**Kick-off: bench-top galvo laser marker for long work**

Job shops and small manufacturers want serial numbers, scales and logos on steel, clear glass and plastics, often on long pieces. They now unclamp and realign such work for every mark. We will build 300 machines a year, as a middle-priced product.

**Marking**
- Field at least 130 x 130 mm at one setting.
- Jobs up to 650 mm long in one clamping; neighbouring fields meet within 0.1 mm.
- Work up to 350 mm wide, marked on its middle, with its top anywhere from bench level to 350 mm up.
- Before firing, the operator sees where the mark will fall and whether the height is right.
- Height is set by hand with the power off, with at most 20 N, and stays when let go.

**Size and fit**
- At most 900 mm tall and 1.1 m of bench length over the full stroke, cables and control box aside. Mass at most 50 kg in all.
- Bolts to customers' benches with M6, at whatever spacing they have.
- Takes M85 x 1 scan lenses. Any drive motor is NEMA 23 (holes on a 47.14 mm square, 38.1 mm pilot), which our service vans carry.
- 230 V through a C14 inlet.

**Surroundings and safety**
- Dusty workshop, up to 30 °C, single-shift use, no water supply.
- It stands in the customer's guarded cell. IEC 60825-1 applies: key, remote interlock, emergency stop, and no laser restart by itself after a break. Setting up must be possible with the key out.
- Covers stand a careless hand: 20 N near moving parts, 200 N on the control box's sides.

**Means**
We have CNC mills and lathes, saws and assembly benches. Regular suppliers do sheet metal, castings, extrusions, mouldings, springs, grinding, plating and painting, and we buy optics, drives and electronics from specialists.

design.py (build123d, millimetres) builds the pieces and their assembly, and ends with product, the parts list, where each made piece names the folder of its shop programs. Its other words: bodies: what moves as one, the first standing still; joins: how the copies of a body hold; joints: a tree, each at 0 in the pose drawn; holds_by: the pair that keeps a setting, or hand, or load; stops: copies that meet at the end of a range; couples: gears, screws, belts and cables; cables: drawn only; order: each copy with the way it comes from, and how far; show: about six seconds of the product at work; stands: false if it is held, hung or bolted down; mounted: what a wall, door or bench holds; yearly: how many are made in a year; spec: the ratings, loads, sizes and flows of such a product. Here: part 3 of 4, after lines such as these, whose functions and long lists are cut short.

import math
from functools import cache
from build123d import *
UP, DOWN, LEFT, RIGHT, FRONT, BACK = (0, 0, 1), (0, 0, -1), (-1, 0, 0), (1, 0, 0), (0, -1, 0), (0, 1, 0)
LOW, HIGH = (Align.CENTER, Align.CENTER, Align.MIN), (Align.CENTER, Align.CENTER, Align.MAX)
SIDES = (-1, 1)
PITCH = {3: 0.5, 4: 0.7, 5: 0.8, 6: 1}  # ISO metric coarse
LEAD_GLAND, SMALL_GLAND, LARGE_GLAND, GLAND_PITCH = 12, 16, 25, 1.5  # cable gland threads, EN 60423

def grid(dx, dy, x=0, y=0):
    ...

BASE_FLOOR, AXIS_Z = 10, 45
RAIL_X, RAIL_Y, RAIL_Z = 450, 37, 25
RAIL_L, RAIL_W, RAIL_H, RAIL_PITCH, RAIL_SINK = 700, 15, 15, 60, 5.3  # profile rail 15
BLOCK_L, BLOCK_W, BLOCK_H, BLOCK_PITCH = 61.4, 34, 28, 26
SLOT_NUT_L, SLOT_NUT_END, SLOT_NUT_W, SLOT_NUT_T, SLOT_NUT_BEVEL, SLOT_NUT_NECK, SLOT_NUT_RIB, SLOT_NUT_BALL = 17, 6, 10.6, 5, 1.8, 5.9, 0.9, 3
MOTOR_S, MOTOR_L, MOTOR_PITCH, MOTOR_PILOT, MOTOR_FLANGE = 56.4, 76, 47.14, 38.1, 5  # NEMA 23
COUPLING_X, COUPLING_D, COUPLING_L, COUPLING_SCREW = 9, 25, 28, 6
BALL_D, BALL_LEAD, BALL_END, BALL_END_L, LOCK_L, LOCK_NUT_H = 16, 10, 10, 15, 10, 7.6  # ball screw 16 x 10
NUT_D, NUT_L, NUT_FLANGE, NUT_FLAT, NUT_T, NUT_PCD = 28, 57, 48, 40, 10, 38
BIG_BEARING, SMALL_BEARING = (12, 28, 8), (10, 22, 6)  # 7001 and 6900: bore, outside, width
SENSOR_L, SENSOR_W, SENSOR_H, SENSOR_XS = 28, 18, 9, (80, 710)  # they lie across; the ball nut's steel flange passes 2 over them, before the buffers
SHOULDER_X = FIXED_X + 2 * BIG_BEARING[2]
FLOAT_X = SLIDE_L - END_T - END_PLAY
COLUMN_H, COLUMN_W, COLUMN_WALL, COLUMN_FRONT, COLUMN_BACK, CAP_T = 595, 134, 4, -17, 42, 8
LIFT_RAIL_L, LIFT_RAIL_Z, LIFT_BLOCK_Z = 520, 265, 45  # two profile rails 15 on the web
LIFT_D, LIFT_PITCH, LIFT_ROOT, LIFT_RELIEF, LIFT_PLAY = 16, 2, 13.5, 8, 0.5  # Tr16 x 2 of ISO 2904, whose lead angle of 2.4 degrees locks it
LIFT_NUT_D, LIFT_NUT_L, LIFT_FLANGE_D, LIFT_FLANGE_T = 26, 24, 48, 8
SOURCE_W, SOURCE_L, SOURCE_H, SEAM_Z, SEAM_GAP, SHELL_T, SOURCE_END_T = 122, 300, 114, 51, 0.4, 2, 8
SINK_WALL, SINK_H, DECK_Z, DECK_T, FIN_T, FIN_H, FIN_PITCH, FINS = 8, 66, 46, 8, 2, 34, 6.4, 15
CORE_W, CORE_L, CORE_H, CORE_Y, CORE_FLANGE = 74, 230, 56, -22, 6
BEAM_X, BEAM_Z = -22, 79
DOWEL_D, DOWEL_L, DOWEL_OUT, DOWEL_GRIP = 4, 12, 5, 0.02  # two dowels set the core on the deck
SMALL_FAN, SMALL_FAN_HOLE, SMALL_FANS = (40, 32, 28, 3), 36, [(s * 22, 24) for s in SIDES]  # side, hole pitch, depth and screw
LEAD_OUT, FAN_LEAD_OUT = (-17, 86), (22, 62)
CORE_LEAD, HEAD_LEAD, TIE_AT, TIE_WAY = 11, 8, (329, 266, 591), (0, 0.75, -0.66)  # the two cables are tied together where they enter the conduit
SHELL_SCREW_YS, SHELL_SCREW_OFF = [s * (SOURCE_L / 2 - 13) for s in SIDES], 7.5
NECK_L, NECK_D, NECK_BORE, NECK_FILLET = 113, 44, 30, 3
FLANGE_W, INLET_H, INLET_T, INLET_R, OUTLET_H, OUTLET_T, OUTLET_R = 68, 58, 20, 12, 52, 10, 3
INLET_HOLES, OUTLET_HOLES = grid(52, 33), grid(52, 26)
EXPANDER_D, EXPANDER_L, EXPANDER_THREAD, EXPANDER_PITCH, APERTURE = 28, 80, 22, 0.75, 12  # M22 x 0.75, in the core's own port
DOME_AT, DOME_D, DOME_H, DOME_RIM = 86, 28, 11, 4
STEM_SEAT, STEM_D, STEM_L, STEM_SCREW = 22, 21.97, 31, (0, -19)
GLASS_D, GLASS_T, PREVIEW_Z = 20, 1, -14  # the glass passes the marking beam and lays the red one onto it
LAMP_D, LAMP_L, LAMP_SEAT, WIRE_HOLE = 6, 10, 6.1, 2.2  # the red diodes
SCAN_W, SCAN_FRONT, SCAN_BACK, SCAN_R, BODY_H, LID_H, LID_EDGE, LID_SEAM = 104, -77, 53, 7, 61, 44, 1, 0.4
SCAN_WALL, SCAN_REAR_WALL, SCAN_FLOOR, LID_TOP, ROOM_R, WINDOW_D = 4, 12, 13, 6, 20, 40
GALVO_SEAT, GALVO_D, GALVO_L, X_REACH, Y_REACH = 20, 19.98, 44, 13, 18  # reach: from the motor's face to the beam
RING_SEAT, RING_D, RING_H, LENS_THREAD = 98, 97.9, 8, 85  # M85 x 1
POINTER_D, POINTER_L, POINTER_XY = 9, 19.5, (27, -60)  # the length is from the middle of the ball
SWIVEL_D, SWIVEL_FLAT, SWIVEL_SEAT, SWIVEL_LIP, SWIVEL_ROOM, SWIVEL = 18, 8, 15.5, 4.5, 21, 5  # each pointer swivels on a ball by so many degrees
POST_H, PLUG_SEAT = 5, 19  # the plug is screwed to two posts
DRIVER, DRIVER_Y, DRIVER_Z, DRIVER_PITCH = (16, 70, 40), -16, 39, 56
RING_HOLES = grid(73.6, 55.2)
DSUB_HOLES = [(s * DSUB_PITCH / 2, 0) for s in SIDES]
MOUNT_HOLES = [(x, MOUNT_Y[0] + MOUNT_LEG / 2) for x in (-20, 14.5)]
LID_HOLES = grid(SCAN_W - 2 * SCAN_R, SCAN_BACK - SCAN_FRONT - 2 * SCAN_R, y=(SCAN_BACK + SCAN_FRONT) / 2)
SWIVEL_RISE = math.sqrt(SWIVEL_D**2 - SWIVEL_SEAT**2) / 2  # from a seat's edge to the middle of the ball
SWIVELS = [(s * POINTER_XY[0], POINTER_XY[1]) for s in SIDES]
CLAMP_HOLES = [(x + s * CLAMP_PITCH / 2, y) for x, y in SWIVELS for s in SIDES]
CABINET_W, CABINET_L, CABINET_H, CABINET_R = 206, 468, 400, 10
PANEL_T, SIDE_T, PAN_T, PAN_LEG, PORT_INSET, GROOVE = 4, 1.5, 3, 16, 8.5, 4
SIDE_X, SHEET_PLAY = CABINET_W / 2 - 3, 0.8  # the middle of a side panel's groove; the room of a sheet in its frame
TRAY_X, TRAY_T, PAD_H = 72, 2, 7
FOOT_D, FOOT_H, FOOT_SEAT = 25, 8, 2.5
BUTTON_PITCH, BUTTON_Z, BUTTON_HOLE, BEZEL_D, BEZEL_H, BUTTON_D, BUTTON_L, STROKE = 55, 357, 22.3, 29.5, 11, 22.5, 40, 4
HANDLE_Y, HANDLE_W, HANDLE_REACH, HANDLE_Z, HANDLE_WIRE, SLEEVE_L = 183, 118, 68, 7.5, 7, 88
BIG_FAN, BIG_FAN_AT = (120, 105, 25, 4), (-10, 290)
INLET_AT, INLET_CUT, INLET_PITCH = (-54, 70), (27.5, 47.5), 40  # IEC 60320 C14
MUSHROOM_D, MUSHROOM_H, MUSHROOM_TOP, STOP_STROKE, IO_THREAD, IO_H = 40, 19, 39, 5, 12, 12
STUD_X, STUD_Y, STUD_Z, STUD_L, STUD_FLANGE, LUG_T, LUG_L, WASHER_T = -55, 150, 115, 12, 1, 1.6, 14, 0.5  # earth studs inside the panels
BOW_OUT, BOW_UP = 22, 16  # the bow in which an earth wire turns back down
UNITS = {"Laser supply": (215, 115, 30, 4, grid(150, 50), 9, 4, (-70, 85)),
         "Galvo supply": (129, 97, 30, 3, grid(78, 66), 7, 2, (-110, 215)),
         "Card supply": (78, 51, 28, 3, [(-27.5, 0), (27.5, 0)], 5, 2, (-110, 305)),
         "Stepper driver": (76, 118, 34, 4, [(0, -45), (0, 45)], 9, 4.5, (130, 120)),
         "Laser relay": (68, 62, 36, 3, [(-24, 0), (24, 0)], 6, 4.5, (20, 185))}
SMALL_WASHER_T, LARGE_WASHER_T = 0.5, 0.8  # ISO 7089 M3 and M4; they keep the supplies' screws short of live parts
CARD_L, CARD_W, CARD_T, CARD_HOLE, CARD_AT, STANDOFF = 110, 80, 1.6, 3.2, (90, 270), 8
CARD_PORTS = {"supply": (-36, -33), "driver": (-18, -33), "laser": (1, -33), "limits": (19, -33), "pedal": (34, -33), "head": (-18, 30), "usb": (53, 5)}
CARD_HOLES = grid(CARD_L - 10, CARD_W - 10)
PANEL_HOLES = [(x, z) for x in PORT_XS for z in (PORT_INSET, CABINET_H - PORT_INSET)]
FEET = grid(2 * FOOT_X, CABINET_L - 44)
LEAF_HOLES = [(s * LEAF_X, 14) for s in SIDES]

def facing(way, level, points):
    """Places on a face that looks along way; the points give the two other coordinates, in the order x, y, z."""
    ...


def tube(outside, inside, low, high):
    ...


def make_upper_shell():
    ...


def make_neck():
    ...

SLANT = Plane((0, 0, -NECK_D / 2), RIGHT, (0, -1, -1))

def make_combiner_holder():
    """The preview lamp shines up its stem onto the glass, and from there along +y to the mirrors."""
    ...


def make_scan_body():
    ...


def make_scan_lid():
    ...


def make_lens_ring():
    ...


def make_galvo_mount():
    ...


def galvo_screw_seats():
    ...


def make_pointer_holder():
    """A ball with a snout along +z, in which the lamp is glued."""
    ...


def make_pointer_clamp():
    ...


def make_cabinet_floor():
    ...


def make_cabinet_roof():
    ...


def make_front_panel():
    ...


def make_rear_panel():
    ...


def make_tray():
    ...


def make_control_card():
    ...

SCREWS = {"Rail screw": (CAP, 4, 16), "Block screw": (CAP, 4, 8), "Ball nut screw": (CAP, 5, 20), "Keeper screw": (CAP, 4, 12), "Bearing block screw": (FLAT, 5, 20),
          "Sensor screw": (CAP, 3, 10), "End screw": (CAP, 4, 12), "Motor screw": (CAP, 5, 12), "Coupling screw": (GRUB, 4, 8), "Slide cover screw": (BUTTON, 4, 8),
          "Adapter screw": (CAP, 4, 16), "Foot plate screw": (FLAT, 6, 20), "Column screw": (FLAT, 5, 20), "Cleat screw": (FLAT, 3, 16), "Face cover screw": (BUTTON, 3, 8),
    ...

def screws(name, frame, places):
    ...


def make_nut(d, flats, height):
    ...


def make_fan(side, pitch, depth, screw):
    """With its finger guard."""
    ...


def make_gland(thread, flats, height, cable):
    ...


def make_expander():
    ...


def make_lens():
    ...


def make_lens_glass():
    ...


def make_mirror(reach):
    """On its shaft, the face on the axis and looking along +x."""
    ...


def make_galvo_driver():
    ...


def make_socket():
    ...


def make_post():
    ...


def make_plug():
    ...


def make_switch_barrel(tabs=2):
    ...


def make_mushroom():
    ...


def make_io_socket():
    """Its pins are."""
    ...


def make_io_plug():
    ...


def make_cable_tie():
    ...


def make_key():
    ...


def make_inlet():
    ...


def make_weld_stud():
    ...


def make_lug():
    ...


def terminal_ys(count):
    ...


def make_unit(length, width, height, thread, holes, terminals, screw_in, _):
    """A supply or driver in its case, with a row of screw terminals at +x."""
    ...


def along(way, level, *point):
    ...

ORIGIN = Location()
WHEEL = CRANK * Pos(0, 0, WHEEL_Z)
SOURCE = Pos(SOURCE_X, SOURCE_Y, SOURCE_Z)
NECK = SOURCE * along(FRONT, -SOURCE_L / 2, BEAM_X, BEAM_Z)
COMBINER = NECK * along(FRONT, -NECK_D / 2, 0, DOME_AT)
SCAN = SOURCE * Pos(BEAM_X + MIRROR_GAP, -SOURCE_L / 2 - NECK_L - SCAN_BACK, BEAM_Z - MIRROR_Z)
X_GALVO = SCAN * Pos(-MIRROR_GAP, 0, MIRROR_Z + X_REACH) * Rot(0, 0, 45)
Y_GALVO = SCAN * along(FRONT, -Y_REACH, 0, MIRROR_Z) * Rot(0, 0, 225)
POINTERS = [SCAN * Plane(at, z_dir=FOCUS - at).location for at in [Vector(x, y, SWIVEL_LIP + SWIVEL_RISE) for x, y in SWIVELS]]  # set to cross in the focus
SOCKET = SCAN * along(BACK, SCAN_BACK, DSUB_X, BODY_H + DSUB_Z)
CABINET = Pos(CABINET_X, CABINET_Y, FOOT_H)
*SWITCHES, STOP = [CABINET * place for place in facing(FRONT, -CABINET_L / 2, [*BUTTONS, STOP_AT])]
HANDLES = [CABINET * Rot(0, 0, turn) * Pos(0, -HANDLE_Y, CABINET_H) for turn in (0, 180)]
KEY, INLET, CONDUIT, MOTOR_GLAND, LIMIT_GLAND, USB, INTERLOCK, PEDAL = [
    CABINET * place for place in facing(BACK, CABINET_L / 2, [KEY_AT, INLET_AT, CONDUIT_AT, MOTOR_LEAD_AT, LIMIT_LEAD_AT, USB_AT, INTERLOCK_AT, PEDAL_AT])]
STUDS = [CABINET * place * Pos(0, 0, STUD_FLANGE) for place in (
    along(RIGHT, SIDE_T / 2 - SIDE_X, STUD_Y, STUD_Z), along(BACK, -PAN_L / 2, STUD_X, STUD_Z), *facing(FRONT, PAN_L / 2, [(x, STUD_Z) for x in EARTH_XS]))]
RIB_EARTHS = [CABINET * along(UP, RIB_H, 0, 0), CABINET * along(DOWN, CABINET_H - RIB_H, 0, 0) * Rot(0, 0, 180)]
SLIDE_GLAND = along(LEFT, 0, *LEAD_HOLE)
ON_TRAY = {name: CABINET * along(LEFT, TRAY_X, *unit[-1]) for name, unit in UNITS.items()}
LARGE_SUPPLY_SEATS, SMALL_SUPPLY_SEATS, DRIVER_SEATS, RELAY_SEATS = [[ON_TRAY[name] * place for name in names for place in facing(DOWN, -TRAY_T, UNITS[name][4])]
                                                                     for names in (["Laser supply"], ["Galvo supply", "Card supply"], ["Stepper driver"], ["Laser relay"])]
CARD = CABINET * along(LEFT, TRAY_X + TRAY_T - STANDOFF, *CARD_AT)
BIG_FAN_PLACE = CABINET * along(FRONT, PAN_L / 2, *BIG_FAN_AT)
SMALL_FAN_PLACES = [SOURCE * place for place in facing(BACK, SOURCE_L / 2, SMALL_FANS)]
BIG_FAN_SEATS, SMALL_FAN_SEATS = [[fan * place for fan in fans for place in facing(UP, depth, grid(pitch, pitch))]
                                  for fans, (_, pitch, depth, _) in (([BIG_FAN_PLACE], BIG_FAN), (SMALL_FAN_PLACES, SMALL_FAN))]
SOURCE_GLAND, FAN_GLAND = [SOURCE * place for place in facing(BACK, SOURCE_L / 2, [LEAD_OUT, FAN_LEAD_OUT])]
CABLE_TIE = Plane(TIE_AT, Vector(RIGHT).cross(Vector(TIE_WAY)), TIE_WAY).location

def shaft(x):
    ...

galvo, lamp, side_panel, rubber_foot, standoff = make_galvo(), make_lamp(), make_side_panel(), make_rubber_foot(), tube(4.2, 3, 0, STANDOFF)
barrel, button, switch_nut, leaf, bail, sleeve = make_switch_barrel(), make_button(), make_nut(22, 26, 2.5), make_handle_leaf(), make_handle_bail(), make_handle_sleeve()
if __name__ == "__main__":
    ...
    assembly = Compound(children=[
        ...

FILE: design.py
        SOURCE * Pos(0, 0, SOURCE_H) * Rot(0, 180, 0) * make_upper_shell(),  # Upper shell-1

        *screws("Shell screw", SOURCE, [along((s, 0, 0), s * SOURCE_W / 2, y, SEAM_Z + k * SHELL_SCREW_OFF) for s in SIDES for k in SIDES for y in SHELL_SCREW_YS]),  # Shell screw
        *[place * make_fan(*SMALL_FAN) for place in SMALL_FAN_PLACES],  # Source fan
        *[place * tube(7, 3.2, 0, 0.5) for place in SMALL_FAN_SEATS],  # Source fan washer
        *screws("Source fan screw", ORIGIN, [place * Pos(0, 0, 0.5) for place in SMALL_FAN_SEATS]),  # Source fan screw

        SOURCE_GLAND * make_gland(LARGE_GLAND, 30, 26, CORE_LEAD),  # Source gland-1
        FAN_GLAND * make_gland(LEAD_GLAND, 15, 20, 4),  # Fan gland-1
        CABLE_TIE * make_cable_tie(),  # Cable tie-1
        SOURCE * along(FRONT, CORE_Y - CORE_L / 2, BEAM_X, BEAM_Z) * make_expander(),  # Beam expander-1
        NECK * make_neck(),  # Neck-1
        *screws("Neck screw", NECK, facing(UP, INLET_T, INLET_HOLES)),  # Neck screw
        COMBINER * make_combiner_holder(),  # Combiner holder-1
        COMBINER * along(DOWN, PREVIEW_Z, 0, 0) * lamp,  # Red preview lamp-1
        COMBINER * SLANT.location * Cylinder(GLASS_D / 2, GLASS_T, align=LOW),  # Combiner glass-1
        *screws("Combiner screw", NECK, facing(UP, DOME_AT + STEM_D / 2 + SCREWS["Combiner screw"][2], [STEM_SCREW])),  # Combiner screw
        SCAN * make_scan_body(),  # Scan body-1
        *screws("Scan head screw", NECK, facing(DOWN, NECK_L - OUTLET_T, OUTLET_HOLES)),  # Scan head screw
        SCAN * make_lens_ring(),  # Lens ring-1
        *screws("Ring screw", SCAN, facing(UP, SCAN_FLOOR, RING_HOLES)),  # Ring screw
        SCAN * make_galvo_mount(),  # Galvo mount-1
        *screws("Mount screw", SCAN, facing(DOWN, RING_H, MOUNT_HOLES)),  # Mount screw
        *[place * galvo for place in (X_GALVO, Y_GALVO)],  # Galvo motor
        X_GALVO * make_mirror(X_REACH),  # X mirror-1
        Y_GALVO * make_mirror(Y_REACH),  # Y mirror-1
        *screws("Galvo screw", SCAN, galvo_screw_seats()),  # Galvo screw
        SCAN * Pos(SCAN_W / 2 - SCAN_WALL, DRIVER_Y, DRIVER_Z) * make_galvo_driver(),  # Galvo driver-1
        *screws("Driver screw", SCAN, facing(RIGHT, SCAN_W / 2, [(DRIVER_Y + s * DRIVER_PITCH / 2, DRIVER_Z) for s in SIDES])),  # Driver screw
        *[place * make_pointer_holder() for place in POINTERS],  # Pointer holder
        *[place * Pos(0, 0, POINTER_L) * lamp for place in POINTERS],  # Red pointer lamp
        *[SCAN * Pos(x, y, SWIVEL_LIP + 2 * SWIVEL_RISE) * make_pointer_clamp() for x, y in SWIVELS],  # Pointer clamp
        *screws("Pointer screw", SCAN, facing(DOWN, 3.5, CLAMP_HOLES)),  # Pointer screw
        SCAN * Pos(0, 0, BODY_H) * make_scan_lid(),  # Scan lid-1
        *screws("Lid screw", SCAN, facing(UP, BODY_H + LID_H - 4.5, LID_HOLES)),  # Lid screw
        SOCKET * make_socket(),  # Head socket-1
        *[SOCKET * place * make_post() for place in facing(UP, 1, DSUB_HOLES)],  # Socket post
        SOCKET * make_plug(),  # Head plug-1
        *screws("Plug screw", SOCKET, facing(UP, PLUG_SEAT, DSUB_HOLES)),  # Plug screw
        SCAN * make_lens(),  # Lens barrel-1
        SCAN * make_lens_glass(),  # Lens glass-1
        CABINET * make_cabinet_floor(),  # Cabinet floor-1
        *[CABINET * Pos(x, y, 0) * rubber_foot for x, y in FEET],  # Rubber foot
        *screws("Rubber foot screw", CABINET, facing(DOWN, -FOOT_SEAT, FEET)),  # Rubber foot screw
        CABINET * Pos(0, 0, CABINET_H) * Rot(180, 0, 0) * make_cabinet_roof(),  # Cabinet roof-1
        CABINET * Pos(0, -CABINET_L / 2, 0) * make_front_panel(),  # Front panel-1
        CABINET * Pos(0, CABINET_L / 2, 0) * Rot(0, 0, 180) * make_rear_panel(),  # Rear panel-1
        *screws("Panel screw", CABINET, facing(BACK, CABINET_L / 2, PANEL_HOLES) + facing(FRONT, -CABINET_L / 2, PANEL_HOLES)),  # Panel screw
        *[CABINET * along((-s, 0, 0), s * (SIDE_X + SIDE_T / 2), 0, (CABINET_H - SHEET_PLAY) / 2) * side_panel for s in SIDES],  # Side panel
        CABINET * Pos(TRAY_X, 0, 0) * make_tray(),  # Tray-1
        ON_TRAY["Laser supply"] * make_unit(*UNITS["Laser supply"]),  # Laser supply-1
        ON_TRAY["Galvo supply"] * make_unit(*UNITS["Galvo supply"]),  # Galvo supply-1
        ON_TRAY["Card supply"] * make_unit(*UNITS["Card supply"]),  # Card supply-1
        ON_TRAY["Stepper driver"] * make_unit(*UNITS["Stepper driver"]),  # Stepper driver-1
        ON_TRAY["Laser relay"] * make_unit(*UNITS["Laser relay"]),  # Laser relay-1
        *[place * tube(9, 4.3, 0, LARGE_WASHER_T) for place in LARGE_SUPPLY_SEATS],  # Large unit washer
        *[place * tube(7, 3.2, 0, SMALL_WASHER_T) for place in SMALL_SUPPLY_SEATS],  # Small unit washer
        *screws("Large unit screw", ORIGIN, [place * Pos(0, 0, LARGE_WASHER_T) for place in LARGE_SUPPLY_SEATS] + DRIVER_SEATS),  # Large unit screw
        *screws("Small unit screw", ORIGIN, [place * Pos(0, 0, SMALL_WASHER_T) for place in SMALL_SUPPLY_SEATS]),  # Small unit screw
        *screws("Relay screw", ORIGIN, RELAY_SEATS),  # Relay screw
        *[CARD * Pos(x, y, -STANDOFF) * standoff for x, y in CARD_HOLES],  # Standoff
        CARD * make_control_card(),  # Control card-1
        *screws("Card screw", CARD, facing(UP, CARD_T, CARD_HOLES)),  # Card screw
        BIG_FAN_PLACE * make_fan(*BIG_FAN),  # Cabinet fan-1
        *[place * tube(9, 4.3, 0, 0.8) for place in BIG_FAN_SEATS],  # Fan washer
        *screws("Fan screw", ORIGIN, [place * Pos(0, 0, 0.8) for place in BIG_FAN_SEATS]),  # Fan screw
        INLET * make_inlet(),  # Mains inlet-1
        *screws("Inlet screw", INLET, facing(UP, 3, [(s * INLET_PITCH / 2, 0) for s in SIDES])),  # Inlet screw
        *[place * make_weld_stud() for place in STUDS],  # Earth weld stud
        *[place * tube(8, 4.3, 0, WASHER_T) for place in STUDS + RIB_EARTHS],  # Toothed washer
        *[place * Pos(0, 0, WASHER_T) * make_lug() for place in STUDS + RIB_EARTHS],  # Earth lug
        *[place * Pos(0, 0, WASHER_T + LUG_T) * make_nut(4, 7, 3.2) for place in STUDS],  # Earth nut
        *screws("Earth screw", ORIGIN, [place * Pos(0, 0, WASHER_T + LUG_T) for place in RIB_EARTHS]),  # Earth screw
        CONDUIT * make_gland(LARGE_GLAND, 38, 34, 20),  # Conduit fitting-1
        CONDUIT * Pos(0, 0, -PANEL_T - 3.5) * make_nut(LARGE_GLAND, 30, 3.5),  # Conduit nut-1
        MOTOR_GLAND * make_gland(SMALL_GLAND, 19, 23, 8),  # Motor gland-1
        *[place * make_gland(LEAD_GLAND, 15, 20, 4) for place in (SLIDE_GLAND, LIMIT_GLAND)],  # Sensor gland
        USB * make_gland(SMALL_GLAND, 22, 7, 9),  # USB socket-1
        INTERLOCK * make_io_socket(),  # Interlock socket-1
        INTERLOCK * Pos(0, 0, IO_H) * make_io_plug(),  # Interlock plug-1
        PEDAL * make_io_socket(),  # Pedal socket-1
        STOP * barrel,  # Emergency stop-1
        STOP * make_mushroom(),  # Stop button-1
        KEY * barrel,  # Key switch-1
        KEY * make_key(),  # Key-1
        *[place * barrel for place in SWITCHES[:2]],  # Push switch
        SWITCHES[2] * make_switch_barrel(4),  # Start switch-1
        *[place * Pos(0, 0, -PANEL_T - 2.5) * switch_nut for place in (*SWITCHES, KEY, STOP)],  # Switch nut
        SWITCHES[0] * button,  # Yellow button-1
        SWITCHES[1] * button,  # Red button-1
        SWITCHES[2] * button,  # Green button-1
        *[place * leaf for place in HANDLES],  # Handle leaf
        *[place * bail for place in HANDLES],  # Handle bail
        *[place * along(RIGHT, 0, HANDLE_REACH, HANDLE_Z) * sleeve for place in HANDLES],  # Handle sleeve
        *screws("Handle screw", ORIGIN, [place * p for place in HANDLES for p in facing(UP, 1.5, LEAF_HOLES)]),  # Handle screw
    ])


def made(name, material, finish, **more):
    return {name: {"folder": name.lower().replace(" ", "_"), "material": material, "finish": finish, **more}}


def bought(name, material, finish, grams, *threads, **more):
    return {"bought": name, "material": material, "finish": finish, "grams": grams, **({"threads": list(threads)} if threads else {}), **more}


def thread(male, d, pitch, start, end):
    """Between two points, or two heights on the axis."""
    start, end = [p if isinstance(p, tuple) else (0, 0, p) for p in (start, end)]
    return {"male": male, "d": d, "pitch": pitch, "from": start, "to": end}


def each(name, last, first=1):
    return [f"{name}-{k}" for k in range(first, last + 1)]


def put(side, travel, *copies):
    return {"put": [c for group in copies for c in ([group] if isinstance(group, str) else group)], "from": side, "travel": travel}


def group(name, *steps):
    return {"group": name, "steps": list(steps)}


def earthing(side, first, last=None):
    """Earth studs, and what goes onto them."""
    return [put(side, 15, each(name, last or first, first)) for name in ("Earth weld stud", "Toothed washer", "Earth lug", "Earth nut")]


def rib_earthing(side, k):
    """The earth screw of floor or roof, and what lies under its head."""
    return [put(side, 15, f"{name}-{len(STUDS) + k}") for name in ("Toothed washer", "Earth lug")] + [put(side, 15, f"Earth screw-{k}")]


def studded(name, copy, side, k, *more):
    return group(name, {"put": [copy]}, *earthing(side, k), *more)


def members(*steps):
    return [c for step in steps for c in (members(*step["steps"]) if "group" in step else step["put"]) if c[0] != "@"]


def point(place, x=0, y=0, z=0):
    return tuple((place * Pos(x, y, z)).position)


def heading(place, axis=UP):
    return tuple(Vector(point(place, *axis)) - place.position)


def stop(body, place, at=(0, 0, 0), axis=UP):
    """A cable's point in a unit's frame, and the way that it leaves there."""
    return [body, point(place, *at), heading(place, axis)]


def cable(d, colour, start, end, *between):
    """From the end start, through the points between, into the end end."""
    return {"d": d, "finish": colour + " plastic", "through": [start, *between, [*end[:2], tuple(-Vector(end[2]))]]}


def bow(lug):
    """From an upright lug on the rear panel: over to the front, and down."""
    return [["bench", tuple(Vector(lug[1]) + step), way] for step, way in (((0, -BOW_OUT, BOW_UP), FRONT), ((0, -2 * BOW_OUT, 0), DOWN))]


def terminal(name, k):
    length, _, height, _, _, count, *_ = UNITS[name]
    return stop("bench", ON_TRAY[name], (length / 2 - 7, terminal_ys(count)[k], height / 2 + 2.5))


def tab(switch, x, y=0):
    """The contact's tabs lie along x, the lamp's along y."""
    return stop("bench", switch, (6 * x, 6 * y, -BUTTON_L - 7), DOWN)


def port(name):
    return stop("bench", CARD, (*CARD_PORTS[name], CARD_T))


def inside(place, body="bench", x=0):
    return stop(body, place, (x, 0, -8), DOWN)


def core_leads(x, z):
    return stop("head", SOURCE, (x, CORE_Y + CORE_L / 2, z), BACK)


def hinge(name, on, moves, place, axis, **more):
    return {"name": name, "type": "hinge", "on": on, "moves": moves, "at": point(place), "axis": heading(place, axis), **more}


PLATE, PROFILE, SHEET = "aluminium 6061-T6", "aluminium 6063-T6", "aluminium 5052-H32"
SILVER, BLACK = "anodised aluminium", "#202020 anodised aluminium"
RAILS, LIFT_RAILS = [f"profile rail and carriage 15, standard, {length} long, 11.4 kN" for length in (RAIL_L, LIFT_RAIL_L)]
BALL_SCREW, THRUST = "ball screw and nut 16 x 10, thread 757 long, 10.8 kN", "angular contact ball bearing 7001, 12 x 28 x 8, of a matched and preloaded pair"
STEPPER, GALVO = "hybrid stepper 57 x 76 with lead boot, NEMA 23 face, D shaft 8, 24 V 3 A, 1.9 N m", "galvo motor 15 V with 355 nm mirror for a 10 mm beam"
PUSH, KEYED = "push button 22 mm, latching, flush, 1 NO, 250 V 10 A", "key switch 22 mm, 2 positions, maintained, 1 NO, 250 V 10 A"
START, ESTOP = "push button 22 mm, momentary, flush, 1 NO, lit 24 V", "emergency stop button 22 mm, 40 mm head, twist release, 1 NC, 250 V 10 A"
DIODE = "laser diode module 650 nm 1 mW, 5 V, 6 x 10"
HANDLE, LENS = "folding chest handle 118 mm with rubber grip", "F-theta lens f 210, 355 nm, field 150 x 150, M85 x 1"
SUPPLIES = ("Laser supply", "Galvo supply", "Card supply")
COLOURS, POLES = ("Yellow", "Red", "Green"), ((-1, "black"), (1, "red"))

carriage_steps = [
    {"put": ["Lift carriage-1"]}, put(DOWN, 40, "Lift nut-1"), put(DOWN, 20, each("Lift nut screw", 2)),
    put(FRONT, 20, "Front gusset-1"), put(BACK, 20, "Rear gusset-1"), put(BACK, 15, each("Gusset screw", 3)), put(FRONT, 15, each("Gusset screw", 6, 4))]
column_steps = [
    {"put": ["Foot plate-1"]}, put(UP, 20, "Column-1"), put(DOWN, 25, each("Column screw", 4)),
    put(LEFT, 40, each("Lift rail", 2), "Stop screw-1"), put(LEFT, 50, each("Lift rail screw", 18)), put(UP, 280, each("Lift block", 2)),
    group("lift", *carriage_steps, put(UP, 420, "Lift screw-1"), put(DOWN, 15, "Lift bearing inner-1", "Lift bearing outer-1")),
    # The screws of blocks and nut are tightened with the carriage 60 over the foot: this sets the nut in line with the lower bearing
    {"put": ["@lift"], "path": [(0, 0, 10), (-90, 0, 0)]}, put(LEFT, 25, each("Lift block screw", 8)), put(UP, 20, "Cover cleat-1"), put(DOWN, 20, each("Cleat screw", 2)),
    group("cap", {"put": ["Column cap-1"]}, put(DOWN, 15, "Lift bearing inner-2", "Lift bearing outer-2")), put(UP, 60, "@cap"), put(UP, 25, each("Column screw", 8, 5)),
    put(LEFT, 80, "Face cover-1"), put(LEFT, 15, each("Face cover screw", 4)), put(FRONT, 10, "Scale-1"),
    put(UP, 50, "Handwheel-1"), put(heading(WHEEL, RIGHT), 25, "Wheel screw-1"), put(UP, 20, "Crank grip-1"), put(UP, 70, "Grip pin-1")]

head_steps = [
    put(LEFT, 70, "Shelf-1"), put(UP, 25, each("Shelf screw", 4)), put(UP, 10, "Source sole-1"), put(UP, 20, "Tab screw-1"),
    group("source", {"put": ["Heat sink-1"]}, put(UP, 35, each("Core dowel", 2)), put(UP, 30, "Laser core-1"), put(UP, 70, each("Core screw", 4)), put(FRONT, 15, "Source front-1"), put(BACK, 15, "Source rear-1"),
          put(FRONT, 20, each("Source end screw", 3)), put(BACK, 20, each("Source end screw", 5, 4)), put(BACK, 15, each("Source fan", 2), "Source gland-1", "Fan gland-1"),
          put(BACK, 5, each("Source fan washer", 8)), put(BACK, 40, each("Source fan screw", 8)), put(DOWN, 60, "Lower shell-1"), put(UP, 70, "Upper shell-1"), put(LEFT, 12, each("Shell screw", 4)), put(RIGHT, 12, each("Shell screw", 8, 5))),
    put(LEFT, 150, "@source"), put(DOWN, 30, each("Source screw", 4)),
    put(FRONT, 25, "Beam expander-1"), put(FRONT, 120, "Neck-1"), put(FRONT, 30, each("Neck screw", 4)),
    group("combiner", {"put": ["Combiner holder-1"]}, put(UP, 35, "Red preview lamp-1"), put(heading(COMBINER * SLANT.location), 10, "Combiner glass-1")),
    put(DOWN, 40, "@combiner"), put(FRONT, 25, "Combiner screw-1"),
    group("scanner", {"put": ["Scan body-1"]}, put(DOWN, 15, "Lens ring-1"), put(UP, 60, each("Ring screw", 4)),
          *[step for k, place in enumerate(POINTERS, 1) for step in ({"put": [f"Pointer holder-{k}"], "path": [heading(place, (0, 0, -12)), (0, 0, 60)]}, put(heading(place), 15, f"Red pointer lamp-{k}"))],
          put(UP, 55, each("Pointer clamp", 2)), put(DOWN, 25, each("Pointer screw", 4)),
          group("galvos", {"put": ["Galvo mount-1"]}, put(UP, 45, "Galvo motor-1", "X mirror-1"), put(FRONT, 60, "Galvo motor-2", "Y mirror-1"), put(RIGHT, 30, "Galvo screw-1"), put(UP, 30, "Galvo screw-2")),
          put(UP, 60, "@galvos"), put(DOWN, 25, each("Mount screw", 2)), put(UP, 55, "Galvo driver-1"), put(RIGHT, 15, each("Driver screw", 2)),
          put(UP, 35, "Scan lid-1"), put(UP, 55, each("Lid screw", 4)), put(BACK, 15, "Head socket-1"), put(BACK, 12, each("Socket post", 2))),
    put(FRONT, 20, "@scanner"), put(BACK, 20, each("Scan head screw", 4)), put(DOWN, 15, "Lens barrel-1", "Lens glass-1"), put(BACK, 12, "Head plug-1"), put(BACK, 20, each("Plug screw", 2)),
    {"put": ["Cable tie-1"], "in_place": "tied"}]
cabinet_steps = [
    {"put": ["Cabinet floor-1"]}, *rib_earthing(UP, 1), put(DOWN, 10, each("Rubber foot", 4)), put(DOWN, 20, each("Rubber foot screw", 4)),
    group("rear", {"put": ["Rear panel-1"]}, *earthing(FRONT, 3, 5), put(FRONT, 15, "Cabinet fan-1"), put(FRONT, 5, each("Fan washer", 4)), put(FRONT, 35, each("Fan screw", 4)),
          put(BACK, 40, "Mains inlet-1", "Conduit fitting-1", "Motor gland-1", "Sensor gland-2", "USB socket-1", "Interlock socket-1", "Pedal socket-1"), put(BACK, 15, each("Inlet screw", 2), "Interlock plug-1"),
          put(BACK, 55, "Key switch-1", "Key-1"), put(FRONT, 50, "Switch nut-4", "Conduit nut-1")),
    put(BACK, 60, "@rear"), put(BACK, 15, each("Panel screw", 6)[::2]),
    group("tray", {"put": ["Tray-1"]}, put(RIGHT, 12, each("Standoff", 4)), put(LEFT, 10, [f"{name}-1" for name in UNITS], "Control card-1"),
          put(RIGHT, 5, each("Large unit washer", 4), each("Small unit washer", 6)),
          put(RIGHT, 12, each("Large unit screw", 6), each("Small unit screw", 6), each("Relay screw", 2)), put(LEFT, 12, each("Card screw", 4))),
    put(FRONT, 480, "@tray"), studded("left side", "Side panel-1", RIGHT, 1), put(UP, 20, "@left side"), put(UP, 20, "Side panel-2"),
    group("roof", {"put": ["Cabinet roof-1"]}, *rib_earthing(DOWN, 2)), put(UP, 25, "@roof"), put(BACK, 15, each("Panel screw", 6)[1::2]),
    *[put(UP, 15, f"Handle leaf-{k}", f"Handle bail-{k}", f"Handle sleeve-{k}") for k in (1, 2)], put(UP, 20, each("Handle screw", 4)),
    studded("front", "Front panel-1", BACK, 2, *[put(FRONT, 55, switch, f"{colour} button-1") for switch, colour in zip([*each("Push switch", 2), "Start switch-1"], COLOURS)], put(FRONT, 55, "Emergency stop-1", "Stop button-1"), put(BACK, 50, each("Switch nut", 3), "Switch nut-5")),
    put(FRONT, 60, "@front"), put(FRONT, 15, each("Panel screw", 12, 7))]
order = [
    {"put": ["Slide base-1"]}, put(RIGHT, 720, each("Slot nut", 24)), put(UP, 35, each("Rail", 2)), put(UP, 40, each("Rail screw", 24)), put(RIGHT, 450, each("Rail block", 2)),
    put(UP, 50, each("Limit sensor", 2)), put(UP, 50, each("Sensor screw", 4)),
    group("drive", {"put": ["Saddle-1"]}, put(LEFT, 470, "Ball screw-1", "Ball nut-1"), put(LEFT, 25, each("Ball nut screw", 4)),
          group("fixed end", {"put": ["Bearing block-1"]}, put(RIGHT, 12, "Buffer-1"), *[put(LEFT, 25, f"Fixed bearing inner-{k}", f"Fixed bearing outer-{k}") for k in (2, 1)]),
          put(LEFT, 70, "@fixed end"), put(LEFT, 30, "Lock nut-1"), put(LEFT, 30, "Bearing keeper-1"), put(LEFT, 15, each("Keeper screw", 4)),
          put(LEFT, 20, "Coupling-1"), put(RIGHT, 12, "Floating bearing inner-1", "Floating bearing outer-1")),
    # The ball nut's screws are tightened with the saddle 40 from the fixed end, and the end plate's with it at the far end: this sets the screw in line with the rails
    put(UP, 60, "@drive"), put(UP, 35, each("Block screw", 8)), put(DOWN, 25, each("Bearing block screw", 2)),
    group("far end", {"put": ["End plate-1"]}, put(LEFT, 12, "Buffer-2")), put(RIGHT, 30, "@far end"), put(RIGHT, 20, each("End screw", 8, 5)),
    put(LEFT, 15, "Motor plate-1"), put(LEFT, 20, each("End screw", 4), "Sensor gland-1"), put(LEFT, 30, "Stepper-1", "Stepper shaft-1"), put(LEFT, 90, each("Motor screw", 4)), put(UP, 35, each("Coupling screw", 2)),
    put(UP, 30, "Slide cover-1"), put(UP, 15, each("Slide cover screw", 2)), put(UP, 10, "Adapter plate-1"), put(UP, 25, each("Adapter screw", 6)),
    group("column", *column_steps), put(UP, 15, "@column"), put(UP, 25, each("Foot plate screw", 4)), *head_steps,
    group("cabinet", *cabinet_steps), put(BACK, 100, "@cabinet")]

moving = {
    "ball screw": ["Ball screw-1", "Stepper shaft-1", "Coupling-1", "Lock nut-1", "Floating bearing inner-1", *each("Coupling screw", 2), *each("Fixed bearing inner", 2)],
    "crank": ["Lift screw-1", "Handwheel-1", "Wheel screw-1", "Grip pin-1", *each("Lift bearing inner", 2)],
    "grip": ["Crank grip-1"], "x mirror": ["X mirror-1"], "y mirror": ["Y mirror-1"], "key": ["Key-1"], "Stop button": ["Stop button-1"],
    **{f"pointer {k}": [f"Pointer holder-{k}", f"Red pointer lamp-{k}"] for k in (1, 2)},
    **{f"{colour} button": [f"{colour} button-1"] for colour in COLOURS},
    **{f"handle {k}": [f"Handle bail-{k}", f"Handle sleeve-{k}"] for k in (1, 2)}}
head = [c for c in members(*carriage_steps, *head_steps) if c not in sum(moving.values(), [])] + each("Lift block", 2) + each("Lift block screw", 8)
column = [c for c in members(*column_steps) if c not in sum(moving.values(), head)]
column += ["Saddle-1", "Ball nut-1", "Adapter plate-1", *each("Rail block", 2), *each("Block screw", 8), *each("Ball nut screw", 4), *each("Adapter screw", 6), *each("Foot plate screw", 4)]

live, earth, neutral = [stop("bench", INLET, (x, 0, -32), DOWN) for x in (-7, 0, 7)]
*lugs, earth_stud, panel_stud, supply_stud, floor_lug, roof_lug = [stop("bench", place, (0, LUG_L, WASHER_T + 2.1), BACK) for place in STUDS + RIB_EARTHS]
conduit_top = ["head", (326, 284, 580), (0, 0.35, -0.94)]
conduit_mouth = ["head", conduit_top[1], tuple(-Vector(conduit_top[2]))]
yellow, red, green = SWITCHES
relay = [terminal("Laser relay", k) for k in range(6)]  # two each for the coil, the holding contact and the core's contact
driver_leads = stop("head", SCAN, (SCAN_W / 2 - SCAN_WALL - DRIVER[0] / 2, DRIVER_Y, DRIVER_Z + DRIVER[2] / 2))
lead_hole = inside(SLIDE_GLAND)
floor_run = [["bench", (-160, 280, 4), BACK], ["bench", (-160, 620, 4), BACK]]
cables = [
    # Earth: the inlet's wire has a stud of its own. The tray is earthed by the supplies' cases, and shuts the mains off from the side panel behind it.
    cable(3, "green", earth_stud, earth, *bow(earth_stud)), cable(3, "green", panel_stud, floor_lug, *bow(panel_stud)), cable(3, "green", panel_stud, roof_lug, bow(panel_stud)[0]),
    *[cable(3, "green", panel_stud, lug) for lug in lugs], *[cable(3, "green", supply_stud, terminal(name, 2)) for name in SUPPLIES],
    # Mains passes the emergency stop, yellow (card) and red (galvos, slide and laser) in series, so each cuts all that follows. Terminals 0, 1, 2 are live, neutral and earth.
    *[cable(3, "blue", neutral, terminal(name, 1)) for name in SUPPLIES],
    *[cable(3, "brown", *ends) for ends in ((live, tab(STOP, -1)), (tab(STOP, 1), tab(yellow, -1)), (tab(yellow, 1), terminal("Card supply", 0)), (tab(yellow, 1), tab(red, -1)),
                                            (tab(red, 1), terminal("Galvo supply", 0)), (tab(red, 1), terminal("Laser supply", 0)))],
    # The galvos' 15 V passes the remote interlock and the key to the relay. Green starts it and it holds itself, so after any break the laser stays off until green is pressed again, unless the core's contact has welded.
    *[cable(2, "orange", *ends) for ends in ((terminal("Galvo supply", 6), inside(INTERLOCK, x=-2)), (inside(INTERLOCK, x=2), tab(KEY, -1)), (tab(KEY, 1), tab(green, -1)), (tab(KEY, 1), relay[2]),
                                             (tab(green, 1), relay[3]), (tab(green, 1), relay[0]), (relay[1], terminal("Galvo supply", 4)))],
    # Slide and fan take 24 V ahead of the relay; the core and the warning lamp in the green button take it behind.
    *[cable(2.5, colour, terminal("Laser supply", k), end) for k, colour, n, last in ((3, "black", 0, inside(CONDUIT)), (6, "red", 1, relay[4]))
      for end in (terminal("Stepper driver", n), stop("bench", BIG_FAN_PLACE, (3 * n, -BIG_FAN[0] / 2, BIG_FAN[2] / 2), FRONT), last)],
    cable(2.5, "red", relay[5], inside(CONDUIT)), cable(2, "red", relay[5], tab(green, 0, 1)), cable(2, "black", tab(green, 0, -1), terminal("Laser supply", 3)),
    # Card, galvos and limit sensors; a grey cable has several cores and ends on several terminals
    *[cable(2, colour, terminal("Card supply", k), port("supply")) for k, colour in ((3, "black"), (4, "red"))],
    *[cable(2.5, colour, terminal("Galvo supply", k), inside(CONDUIT)) for k, colour in ((3, "blue"), (4, "black"), (6, "red"))],
    *[cable(2, colour, terminal("Galvo supply", k), inside(LIMIT_GLAND)) for k, colour in ((4, "black"), (6, "red"))],
    cable(5, "grey", port("head"), inside(CONDUIT)), cable(4, "grey", port("laser"), inside(CONDUIT)), cable(4, "grey", port("usb"), inside(USB)), cable(3, "grey", port("pedal"), inside(PEDAL)),
    cable(4, "grey", port("driver"), terminal("Stepper driver", 7)), cable(4, "grey", port("limits"), inside(LIMIT_GLAND)), cable(5, "grey", terminal("Stepper driver", 3), inside(MOTOR_GLAND)),
    # Four cores go to the stepper and three to each limit sensor; the sensors' leads are spliced into one cable inside the slide
    cable(6, "black", stop("bench", shaft(0), (0, -MOTOR_S / 2 - 7, 17 - MOTOR_L)), stop("bench", MOTOR_GLAND, (0, 0, 23)), ["bench", (-20, 50, 4), BACK], *floor_run),
    cable(4, "black", stop("bench", SLIDE_GLAND, (0, 0, 20)), stop("bench", LIMIT_GLAND, (0, 0, 20)), *floor_run),
    *[cable(2.5, "black", ["bench", (at, SENSOR_L / 2, BASE_FLOOR + 4), BACK], lead_hole, *[["bench", (x, 20, BASE_FLOOR + 4), LEFT] for x in range(at - 20, SENSOR_XS[0], -80)],
            ["bench", (SENSOR_XS[0], 22, 24), (-0.2, 0.3, 0.9)], ["bench", (75, RAIL_Y, 31), BACK]) for at in SENSOR_XS],
    # The conduit, with slack for both strokes, and the head's own leads; it is corrugated, and takes the head's cable in at its upper end
    cable(27, "black", conduit_top, stop("bench", CONDUIT, (0, 0, 34)), ["column", (315, 380, 290), (0, 0.1, -1)], ["column", (366, 343, 82), (0.7, -0.2, -0.7)],
          ["column", (545, 362, 15), (0.9, 0.4, 0)], ["column", (612, 495, 20), (-0.2, 1, 0)], ["bench", (400, 680, 35), (-0.85, 0.5, 0)], ["bench", (100, 760, 20), LEFT], ["bench", (-220, 760, 50), (-1, -0.2, 0)]),
    cable(CORE_LEAD, "black", core_leads(*LEAD_OUT), conduit_mouth, stop("head", SOURCE_GLAND), stop("head", SOURCE_GLAND, (0, 0, 26)), stop("head", CABLE_TIE, (-HEAD_LEAD / 2, 0, 0))),
    cable(HEAD_LEAD, "black", stop("head", SOCKET, (0, 0, 44)), conduit_mouth, ["head", (336, -95, 641), (0, 1, -0.1)], ["head", (350, 170, 640), BACK], stop("head", CABLE_TIE, (CORE_LEAD / 2, 0, 0))),
    *[cable(1.5, colour, stop("head", place, (x, -SMALL_FAN[0] / 2, SMALL_FAN[2] / 2), FRONT), core_leads(FAN_LEAD_OUT[0] + 2 * x, FAN_LEAD_OUT[1]),
            stop("head", FAN_GLAND, (x, 0, 20), DOWN), inside(FAN_GLAND, "head", x)) for place in SMALL_FAN_PLACES for x, colour in POLES],
    # The preview lamp's leads are potted in their hole, and join the head's cable in its plug
    *[cable(1, "black", stop("head", COMBINER, (0, x, PREVIEW_Z + LAMP_L)), stop("head", SOCKET, (4 * x, 0, 44)), stop("head", COMBINER, (4, x / 2, DOME_RIM / 2), RIGHT),
            stop("head", COMBINER, (DOME_D / 2, x / 2, DOME_RIM / 2), RIGHT), stop("head", NECK, (NECK_D / 2 + 3, x / 2, DOME_AT - 20), BACK)) for x in SIDES],
    cable(5, "grey", inside(SOCKET, "head"), driver_leads), *[cable(4.5, "grey", stop("head", place, (0, 0, GALVO_L)), driver_leads) for place in (X_GALVO, Y_GALVO)],
    *[cable(1.2, colour, stop(f"pointer {k}", place, (x, 0, POINTER_L - LAMP_L), DOWN), inside(SOCKET, "head", 8 * x), stop(f"pointer {k}", place, (x, 0, -SWIVEL_FLAT), DOWN))
      for k, place in enumerate(POINTERS, 1) for x, colour in POLES]]
block_threads = [thread(False, 4, PITCH[4], (x, y, BLOCK_H), (x, y, BLOCK_H - 5)) for x, y in grid(BLOCK_PITCH, BLOCK_PITCH)]

product = {
    "name": "Galvo laser marker on a motor slide",
    "yearly": 300,
    "pieces": {
        **{k: v for name in ("Slide base", "Slide cover", "Column", "Face cover", "Heat sink", "Cabinet floor", "Cabinet roof") for k, v in made(name, PROFILE, SILVER).items()},
        **{k: v for name in ("Motor plate", "End plate", "Bearing block", "Bearing keeper", "Saddle", "Adapter plate", "Foot plate", "Cover cleat", "Column cap", "Lift carriage", "Front gusset", "Rear gusset",
                             "Shelf", "Source front", "Source rear", "Scan body", "Scan lid", "Pointer clamp") for k, v in made(name, PLATE, SILVER).items()},
        **made("Front panel", SHEET, SILVER), **made("Rear panel", SHEET, SILVER),
        **made("Handwheel", PLATE, "black paint"), **made("Source sole", PLATE, BLACK), **made("Galvo mount", PLATE, BLACK), **made("Neck", PLATE, "#a39c98 anodised aluminium"),
        **made("Lens ring", PLATE, BLACK, threads=[thread(False, LENS_THREAD, 1, 0, RING_H)]),
        **made("Combiner holder", PLATE, BLACK), **made("Pointer holder", "brass C360", "brass"),
        **made("Lift screw", "steel C45", "steel", threads=[thread(True, LIFT_D, LIFT_PITCH, LIFT_RELIEF, COLUMN_H - LIFT_RELIEF)]),
        **made("Lift nut", "phosphor bronze", "bronze", threads=[thread(False, LIFT_D, LIFT_PITCH, -LIFT_FLANGE_T, LIFT_NUT_L)]),
        **made("Crank grip", "acetal (POM)", "black plastic"), **made("Scale", "stainless steel 304", "stainless steel"),
        **made("Upper shell", SHEET, "#d23a34 paint"), **made("Lower shell", SHEET, "#d23a34 paint"), **made("Side panel", SHEET, "#35458c paint"),
        **made("Tray", SHEET, "aluminium"), **made("Control card", "FR4", "green"),
        **{name: {"bought": f"{kind} M{d}x{length}", "finish": "blackened steel" if name == "Motor screw" else "zinc steel"} for name, (kind, d, length) in SCREWS.items()},
        **{f"{name} bearing {ring}": {"bought": "BEARING 6900"} for name in ("Floating", "Lift") for ring in ("inner", "outer")},
        "Fixed bearing inner": bought(THRUST, "bearing steel", "ground steel", 7), "Fixed bearing outer": bought(THRUST, "bearing steel", "ground steel", 14),
        "Small unit washer": {"bought": "ISO7089 M3"}, "Large unit washer": {"bought": "ISO7089 M4"},
        "Source fan washer": {"bought": "ISO7089 M3"}, "Core dowel": {"bought": f"ISO2338 {DOWEL_D}x{DOWEL_L}"},
        "Fan washer": {"bought": "ISO7089 M4"}, "Earth nut": {"bought": "ISO4032 M4"}, "Standoff": {"bought": "STANDOFF M3x8"},  # self-clinching; its flush head is left off
        "Lock nut": bought("self-locking slotted bearing nut M12 x 1 with nylon ring, 21 x 7.6", "steel", "zinc steel", 13, thread(False, BIG_BEARING[0], 1, 0, -LOCK_NUT_H)),
        "Rail": bought(RAILS, "bearing steel", "ground steel", 1015), "Rail block": bought(RAILS, "bearing steel", "ground steel", 180, *block_threads),
        "Slot nut": bought("T-slot nut for profile, slot 6, M4, drop-in with ball, steel", "mild steel", "zinc steel", 6.8, thread(False, 4, PITCH[4], SLOT_NUT_RIB, -SLOT_NUT_T)),
        "Lift rail": bought(LIFT_RAILS, "bearing steel", "ground steel", 755), "Lift block": bought(LIFT_RAILS, "bearing steel", "ground steel", 180, *block_threads),
        "Ball screw": bought(BALL_SCREW, "bearing steel", "bright steel", 1160, thread(True, BALL_D, BALL_LEAD, 0, FLOAT_X - SHOULDER_X), thread(True, 12, 1, -2 * BIG_BEARING[2], -2 * BIG_BEARING[2] - LOCK_L)),
        "Ball nut": bought(BALL_SCREW, "bearing steel", "grey steel", 241, thread(False, BALL_D, BALL_LEAD, -NUT_T, NUT_L - NUT_T)),

        "Stepper": bought(STEPPER, "laminated steel", "black paint", 1040), "Stepper shaft": bought(STEPPER, "stainless steel 303", "ground steel", 10),
        "Coupling": bought("slit beam coupling 25 x 28, bores 8 and 10", "aluminium", "aluminium", 32,
                           *[thread(False, 4, PITCH[4], (0, COUPLING_D / 2, z), (0, 5, z)) for z in (COUPLING_SCREW, COUPLING_L - COUPLING_SCREW)]),
        "Buffer": bought("rubber buffer 15 x 8 with an M4 stud", "rubber", "black rubber", 4, thread(True, 4, PITCH[4], 0, -6)),
        "Limit sensor": bought("inductive proximity sensor 10 to 30 V, NPN open collector, normally closed, flat, 4 mm", "pbt", "black plastic", 12),
        "Grip pin": bought("shoulder screw 8 x 40, M6, ISO 7379, 12.9", "steel", "blackened steel", 23, thread(True, 6, PITCH[6], 0, -10.5)),
        "Laser core": bought("sealed UV laser core 355 nm 5 W, 24 V 150 W, with driver, thermal cut-out, fan outputs and an M22 x 0.75 beam port", "aluminium", "aluminium", 2200,
                             thread(False, EXPANDER_THREAD, EXPANDER_PITCH, *[(BEAM_X, CORE_Y - CORE_L / 2 + y, BEAM_Z - DECK_Z) for y in (0, 8)])),
        "Source fan": bought("high-speed axial fan 40 x 40 x 28 with finger guard, 24 V 7 W, 40 m3/h, 530 Pa", "pbt", "black plastic", 55),
        "Cabinet fan": bought("axial fan 120 x 120 x 25 with finger guard, 24 V 4 W, 135 m3/h", "pbt", "black plastic", 150),
        "Source gland": bought("cable gland M25 x 1.5, cable 9 to 17 mm", "pa6", "black plastic", 20, thread(True, LARGE_GLAND, GLAND_PITCH, 0, -8)),
        "Conduit fitting": bought("conduit gland M25 x 1.5 for corrugated conduit 27", "pa6", "black plastic", 30, thread(True, LARGE_GLAND, GLAND_PITCH, 0, -8)),
        "Conduit nut": bought("hex lock nut M25x1.5, 30 across flats, 3.5 high", "brass", "nickel", 9.5, thread(False, LARGE_GLAND, GLAND_PITCH, 0, 3.5)),
        "Motor gland": bought("cable gland M16 x 1.5, cable 4.5 to 10 mm", "pa6", "black plastic", 8, thread(True, SMALL_GLAND, GLAND_PITCH, 0, -8)),
        **dict.fromkeys(("Sensor gland", "Fan gland"), bought("cable gland M12 x 1.5, cable 3.5 to 7 mm", "pa6", "black plastic", 4, thread(True, LEAD_GLAND, GLAND_PITCH, 0, -8))),
        **{name: bought(f"M12 panel socket, 4 pins, {code}-coded, M16 x 1.5, with leads", "brass", "nickel", 18, thread(True, SMALL_GLAND, GLAND_PITCH, 0, -8), thread(False, IO_THREAD, 1, IO_H, 2))
           for name, code in (("Interlock socket", "B"), ("Pedal socket", "A"))},
        "Interlock plug": bought("M12 bridging plug, 4 pins, B-coded", "pa6", "black plastic", 6, thread(True, IO_THREAD, 1, 0, -8)),  # a guard's door switch takes its place
        "Cable tie": bought("cable tie 100 x 2.5", "pa6", "white plastic", 0.3),
        "USB socket": bought("USB-C panel socket M16 x 1.5 with lead", "pa6", "black plastic", 10, thread(True, SMALL_GLAND, GLAND_PITCH, 0, -8)),
        "Toothed washer": bought("toothed lock washer M4, DIN 6797 A", "spring steel", "zinc steel", 0.1), "Earth lug": bought("crimped copper lug for an M4 stud, 1.5 to 2.5 mm2", "copper, tinned", "tin", 1.2),
        "Earth weld stud": bought("weld stud M4 x 12, ISO 13918 PT, AlMg3", "aluminium", "aluminium", 0.4, thread(True, 4, PITCH[4], 0.5, STUD_L - STUD_FLANGE)),
        "Beam expander": bought("beam expander 10 x, 355 nm, M22 x 0.75", "aluminium", BLACK, 110, thread(True, EXPANDER_THREAD, EXPANDER_PITCH, 0, -6)),
        "Lens barrel": bought(LENS, "aluminium", "black paint", 250, thread(True, LENS_THREAD, 1, 0, 5)), "Lens glass": bought(LENS, "glass", "clear", 250),
        "Galvo motor": bought(GALVO, "steel", "stainless steel", 70), "X mirror": bought(GALVO, "glass", "chrome", 2), "Y mirror": bought(GALVO, "glass", "chrome", 3),
        "Galvo driver": bought("two-axis galvo servo driver, XY2-100, 15 V 15 W", "aluminium", "green plastic", 60,
                               *[thread(False, 3, PITCH[3], (0, s * DRIVER_PITCH / 2, 0), (-6, s * DRIVER_PITCH / 2, 0)) for s in SIDES]),
        "Red pointer lamp": bought(DIODE, "brass", "brass", 1.5), "Red preview lamp": bought(DIODE, "brass", "brass", 1.5),  # the card's software takes out the preview's offset
        "Combiner glass": bought("dichroic beam combiner 20 x 1, fused silica, passes 355 nm and reflects 650 nm at 45 degrees", "glass", "clear", 0.7),
        "Head socket": bought("D-sub socket, 25 pins", "steel", "zinc steel", 10), "Head plug": bought("D-sub plug, 25 pins, with hood", "pvc", "black plastic", 35),
        "Socket post": bought("male-female hexagon standoff M3 x 5 + 6, 5.5 across flats, brass", "brass", "nickel", 1.2, thread(True, 3, PITCH[3], -0.75, -6), thread(False, 3, PITCH[3], POST_H, POST_H - 3.5)),
        "Rubber foot": bought("rubber foot 25 x 8 with a steel washer, screw hole M4", "rubber", "black rubber", 4),
        **{name: bought(label, "pbt" if name == "Laser relay" else "aluminium", finish, grams, *[thread(False, UNITS[name][3], PITCH[UNITS[name][3]], (x, y, 0), (x, y, UNITS[name][6])) for x, y in UNITS[name][4]])
           for name, label, finish, grams in (("Laser supply", "enclosed power supply 24 V 350 W, 14.6 A, 215 x 115 x 30", "aluminium", 760),
                                              ("Galvo supply", "enclosed power supply, plus and minus 15 V, 90 W, 129 x 97 x 30", "aluminium", 400),
                                              ("Card supply", "enclosed power supply 5 V 25 W, 5 A, 78 x 51 x 28", "aluminium", 200),  # trimmed to 5.2 V
                                              ("Stepper driver", "stepper driver 24 V 4.2 A, step and direction, 118 x 76 x 34", "black paint", 280),
                                              ("Laser relay", "power relay module, coil 15 V with diode, 2 NO, 30 V DC 20 A, 68 x 62 x 36", "grey plastic", 110))},
        "Mains inlet": bought("IEC appliance inlet with switch and fuse, C14, 10 A, screwed", "pa6", "black plastic", 29),  # its fuse is T 5 A
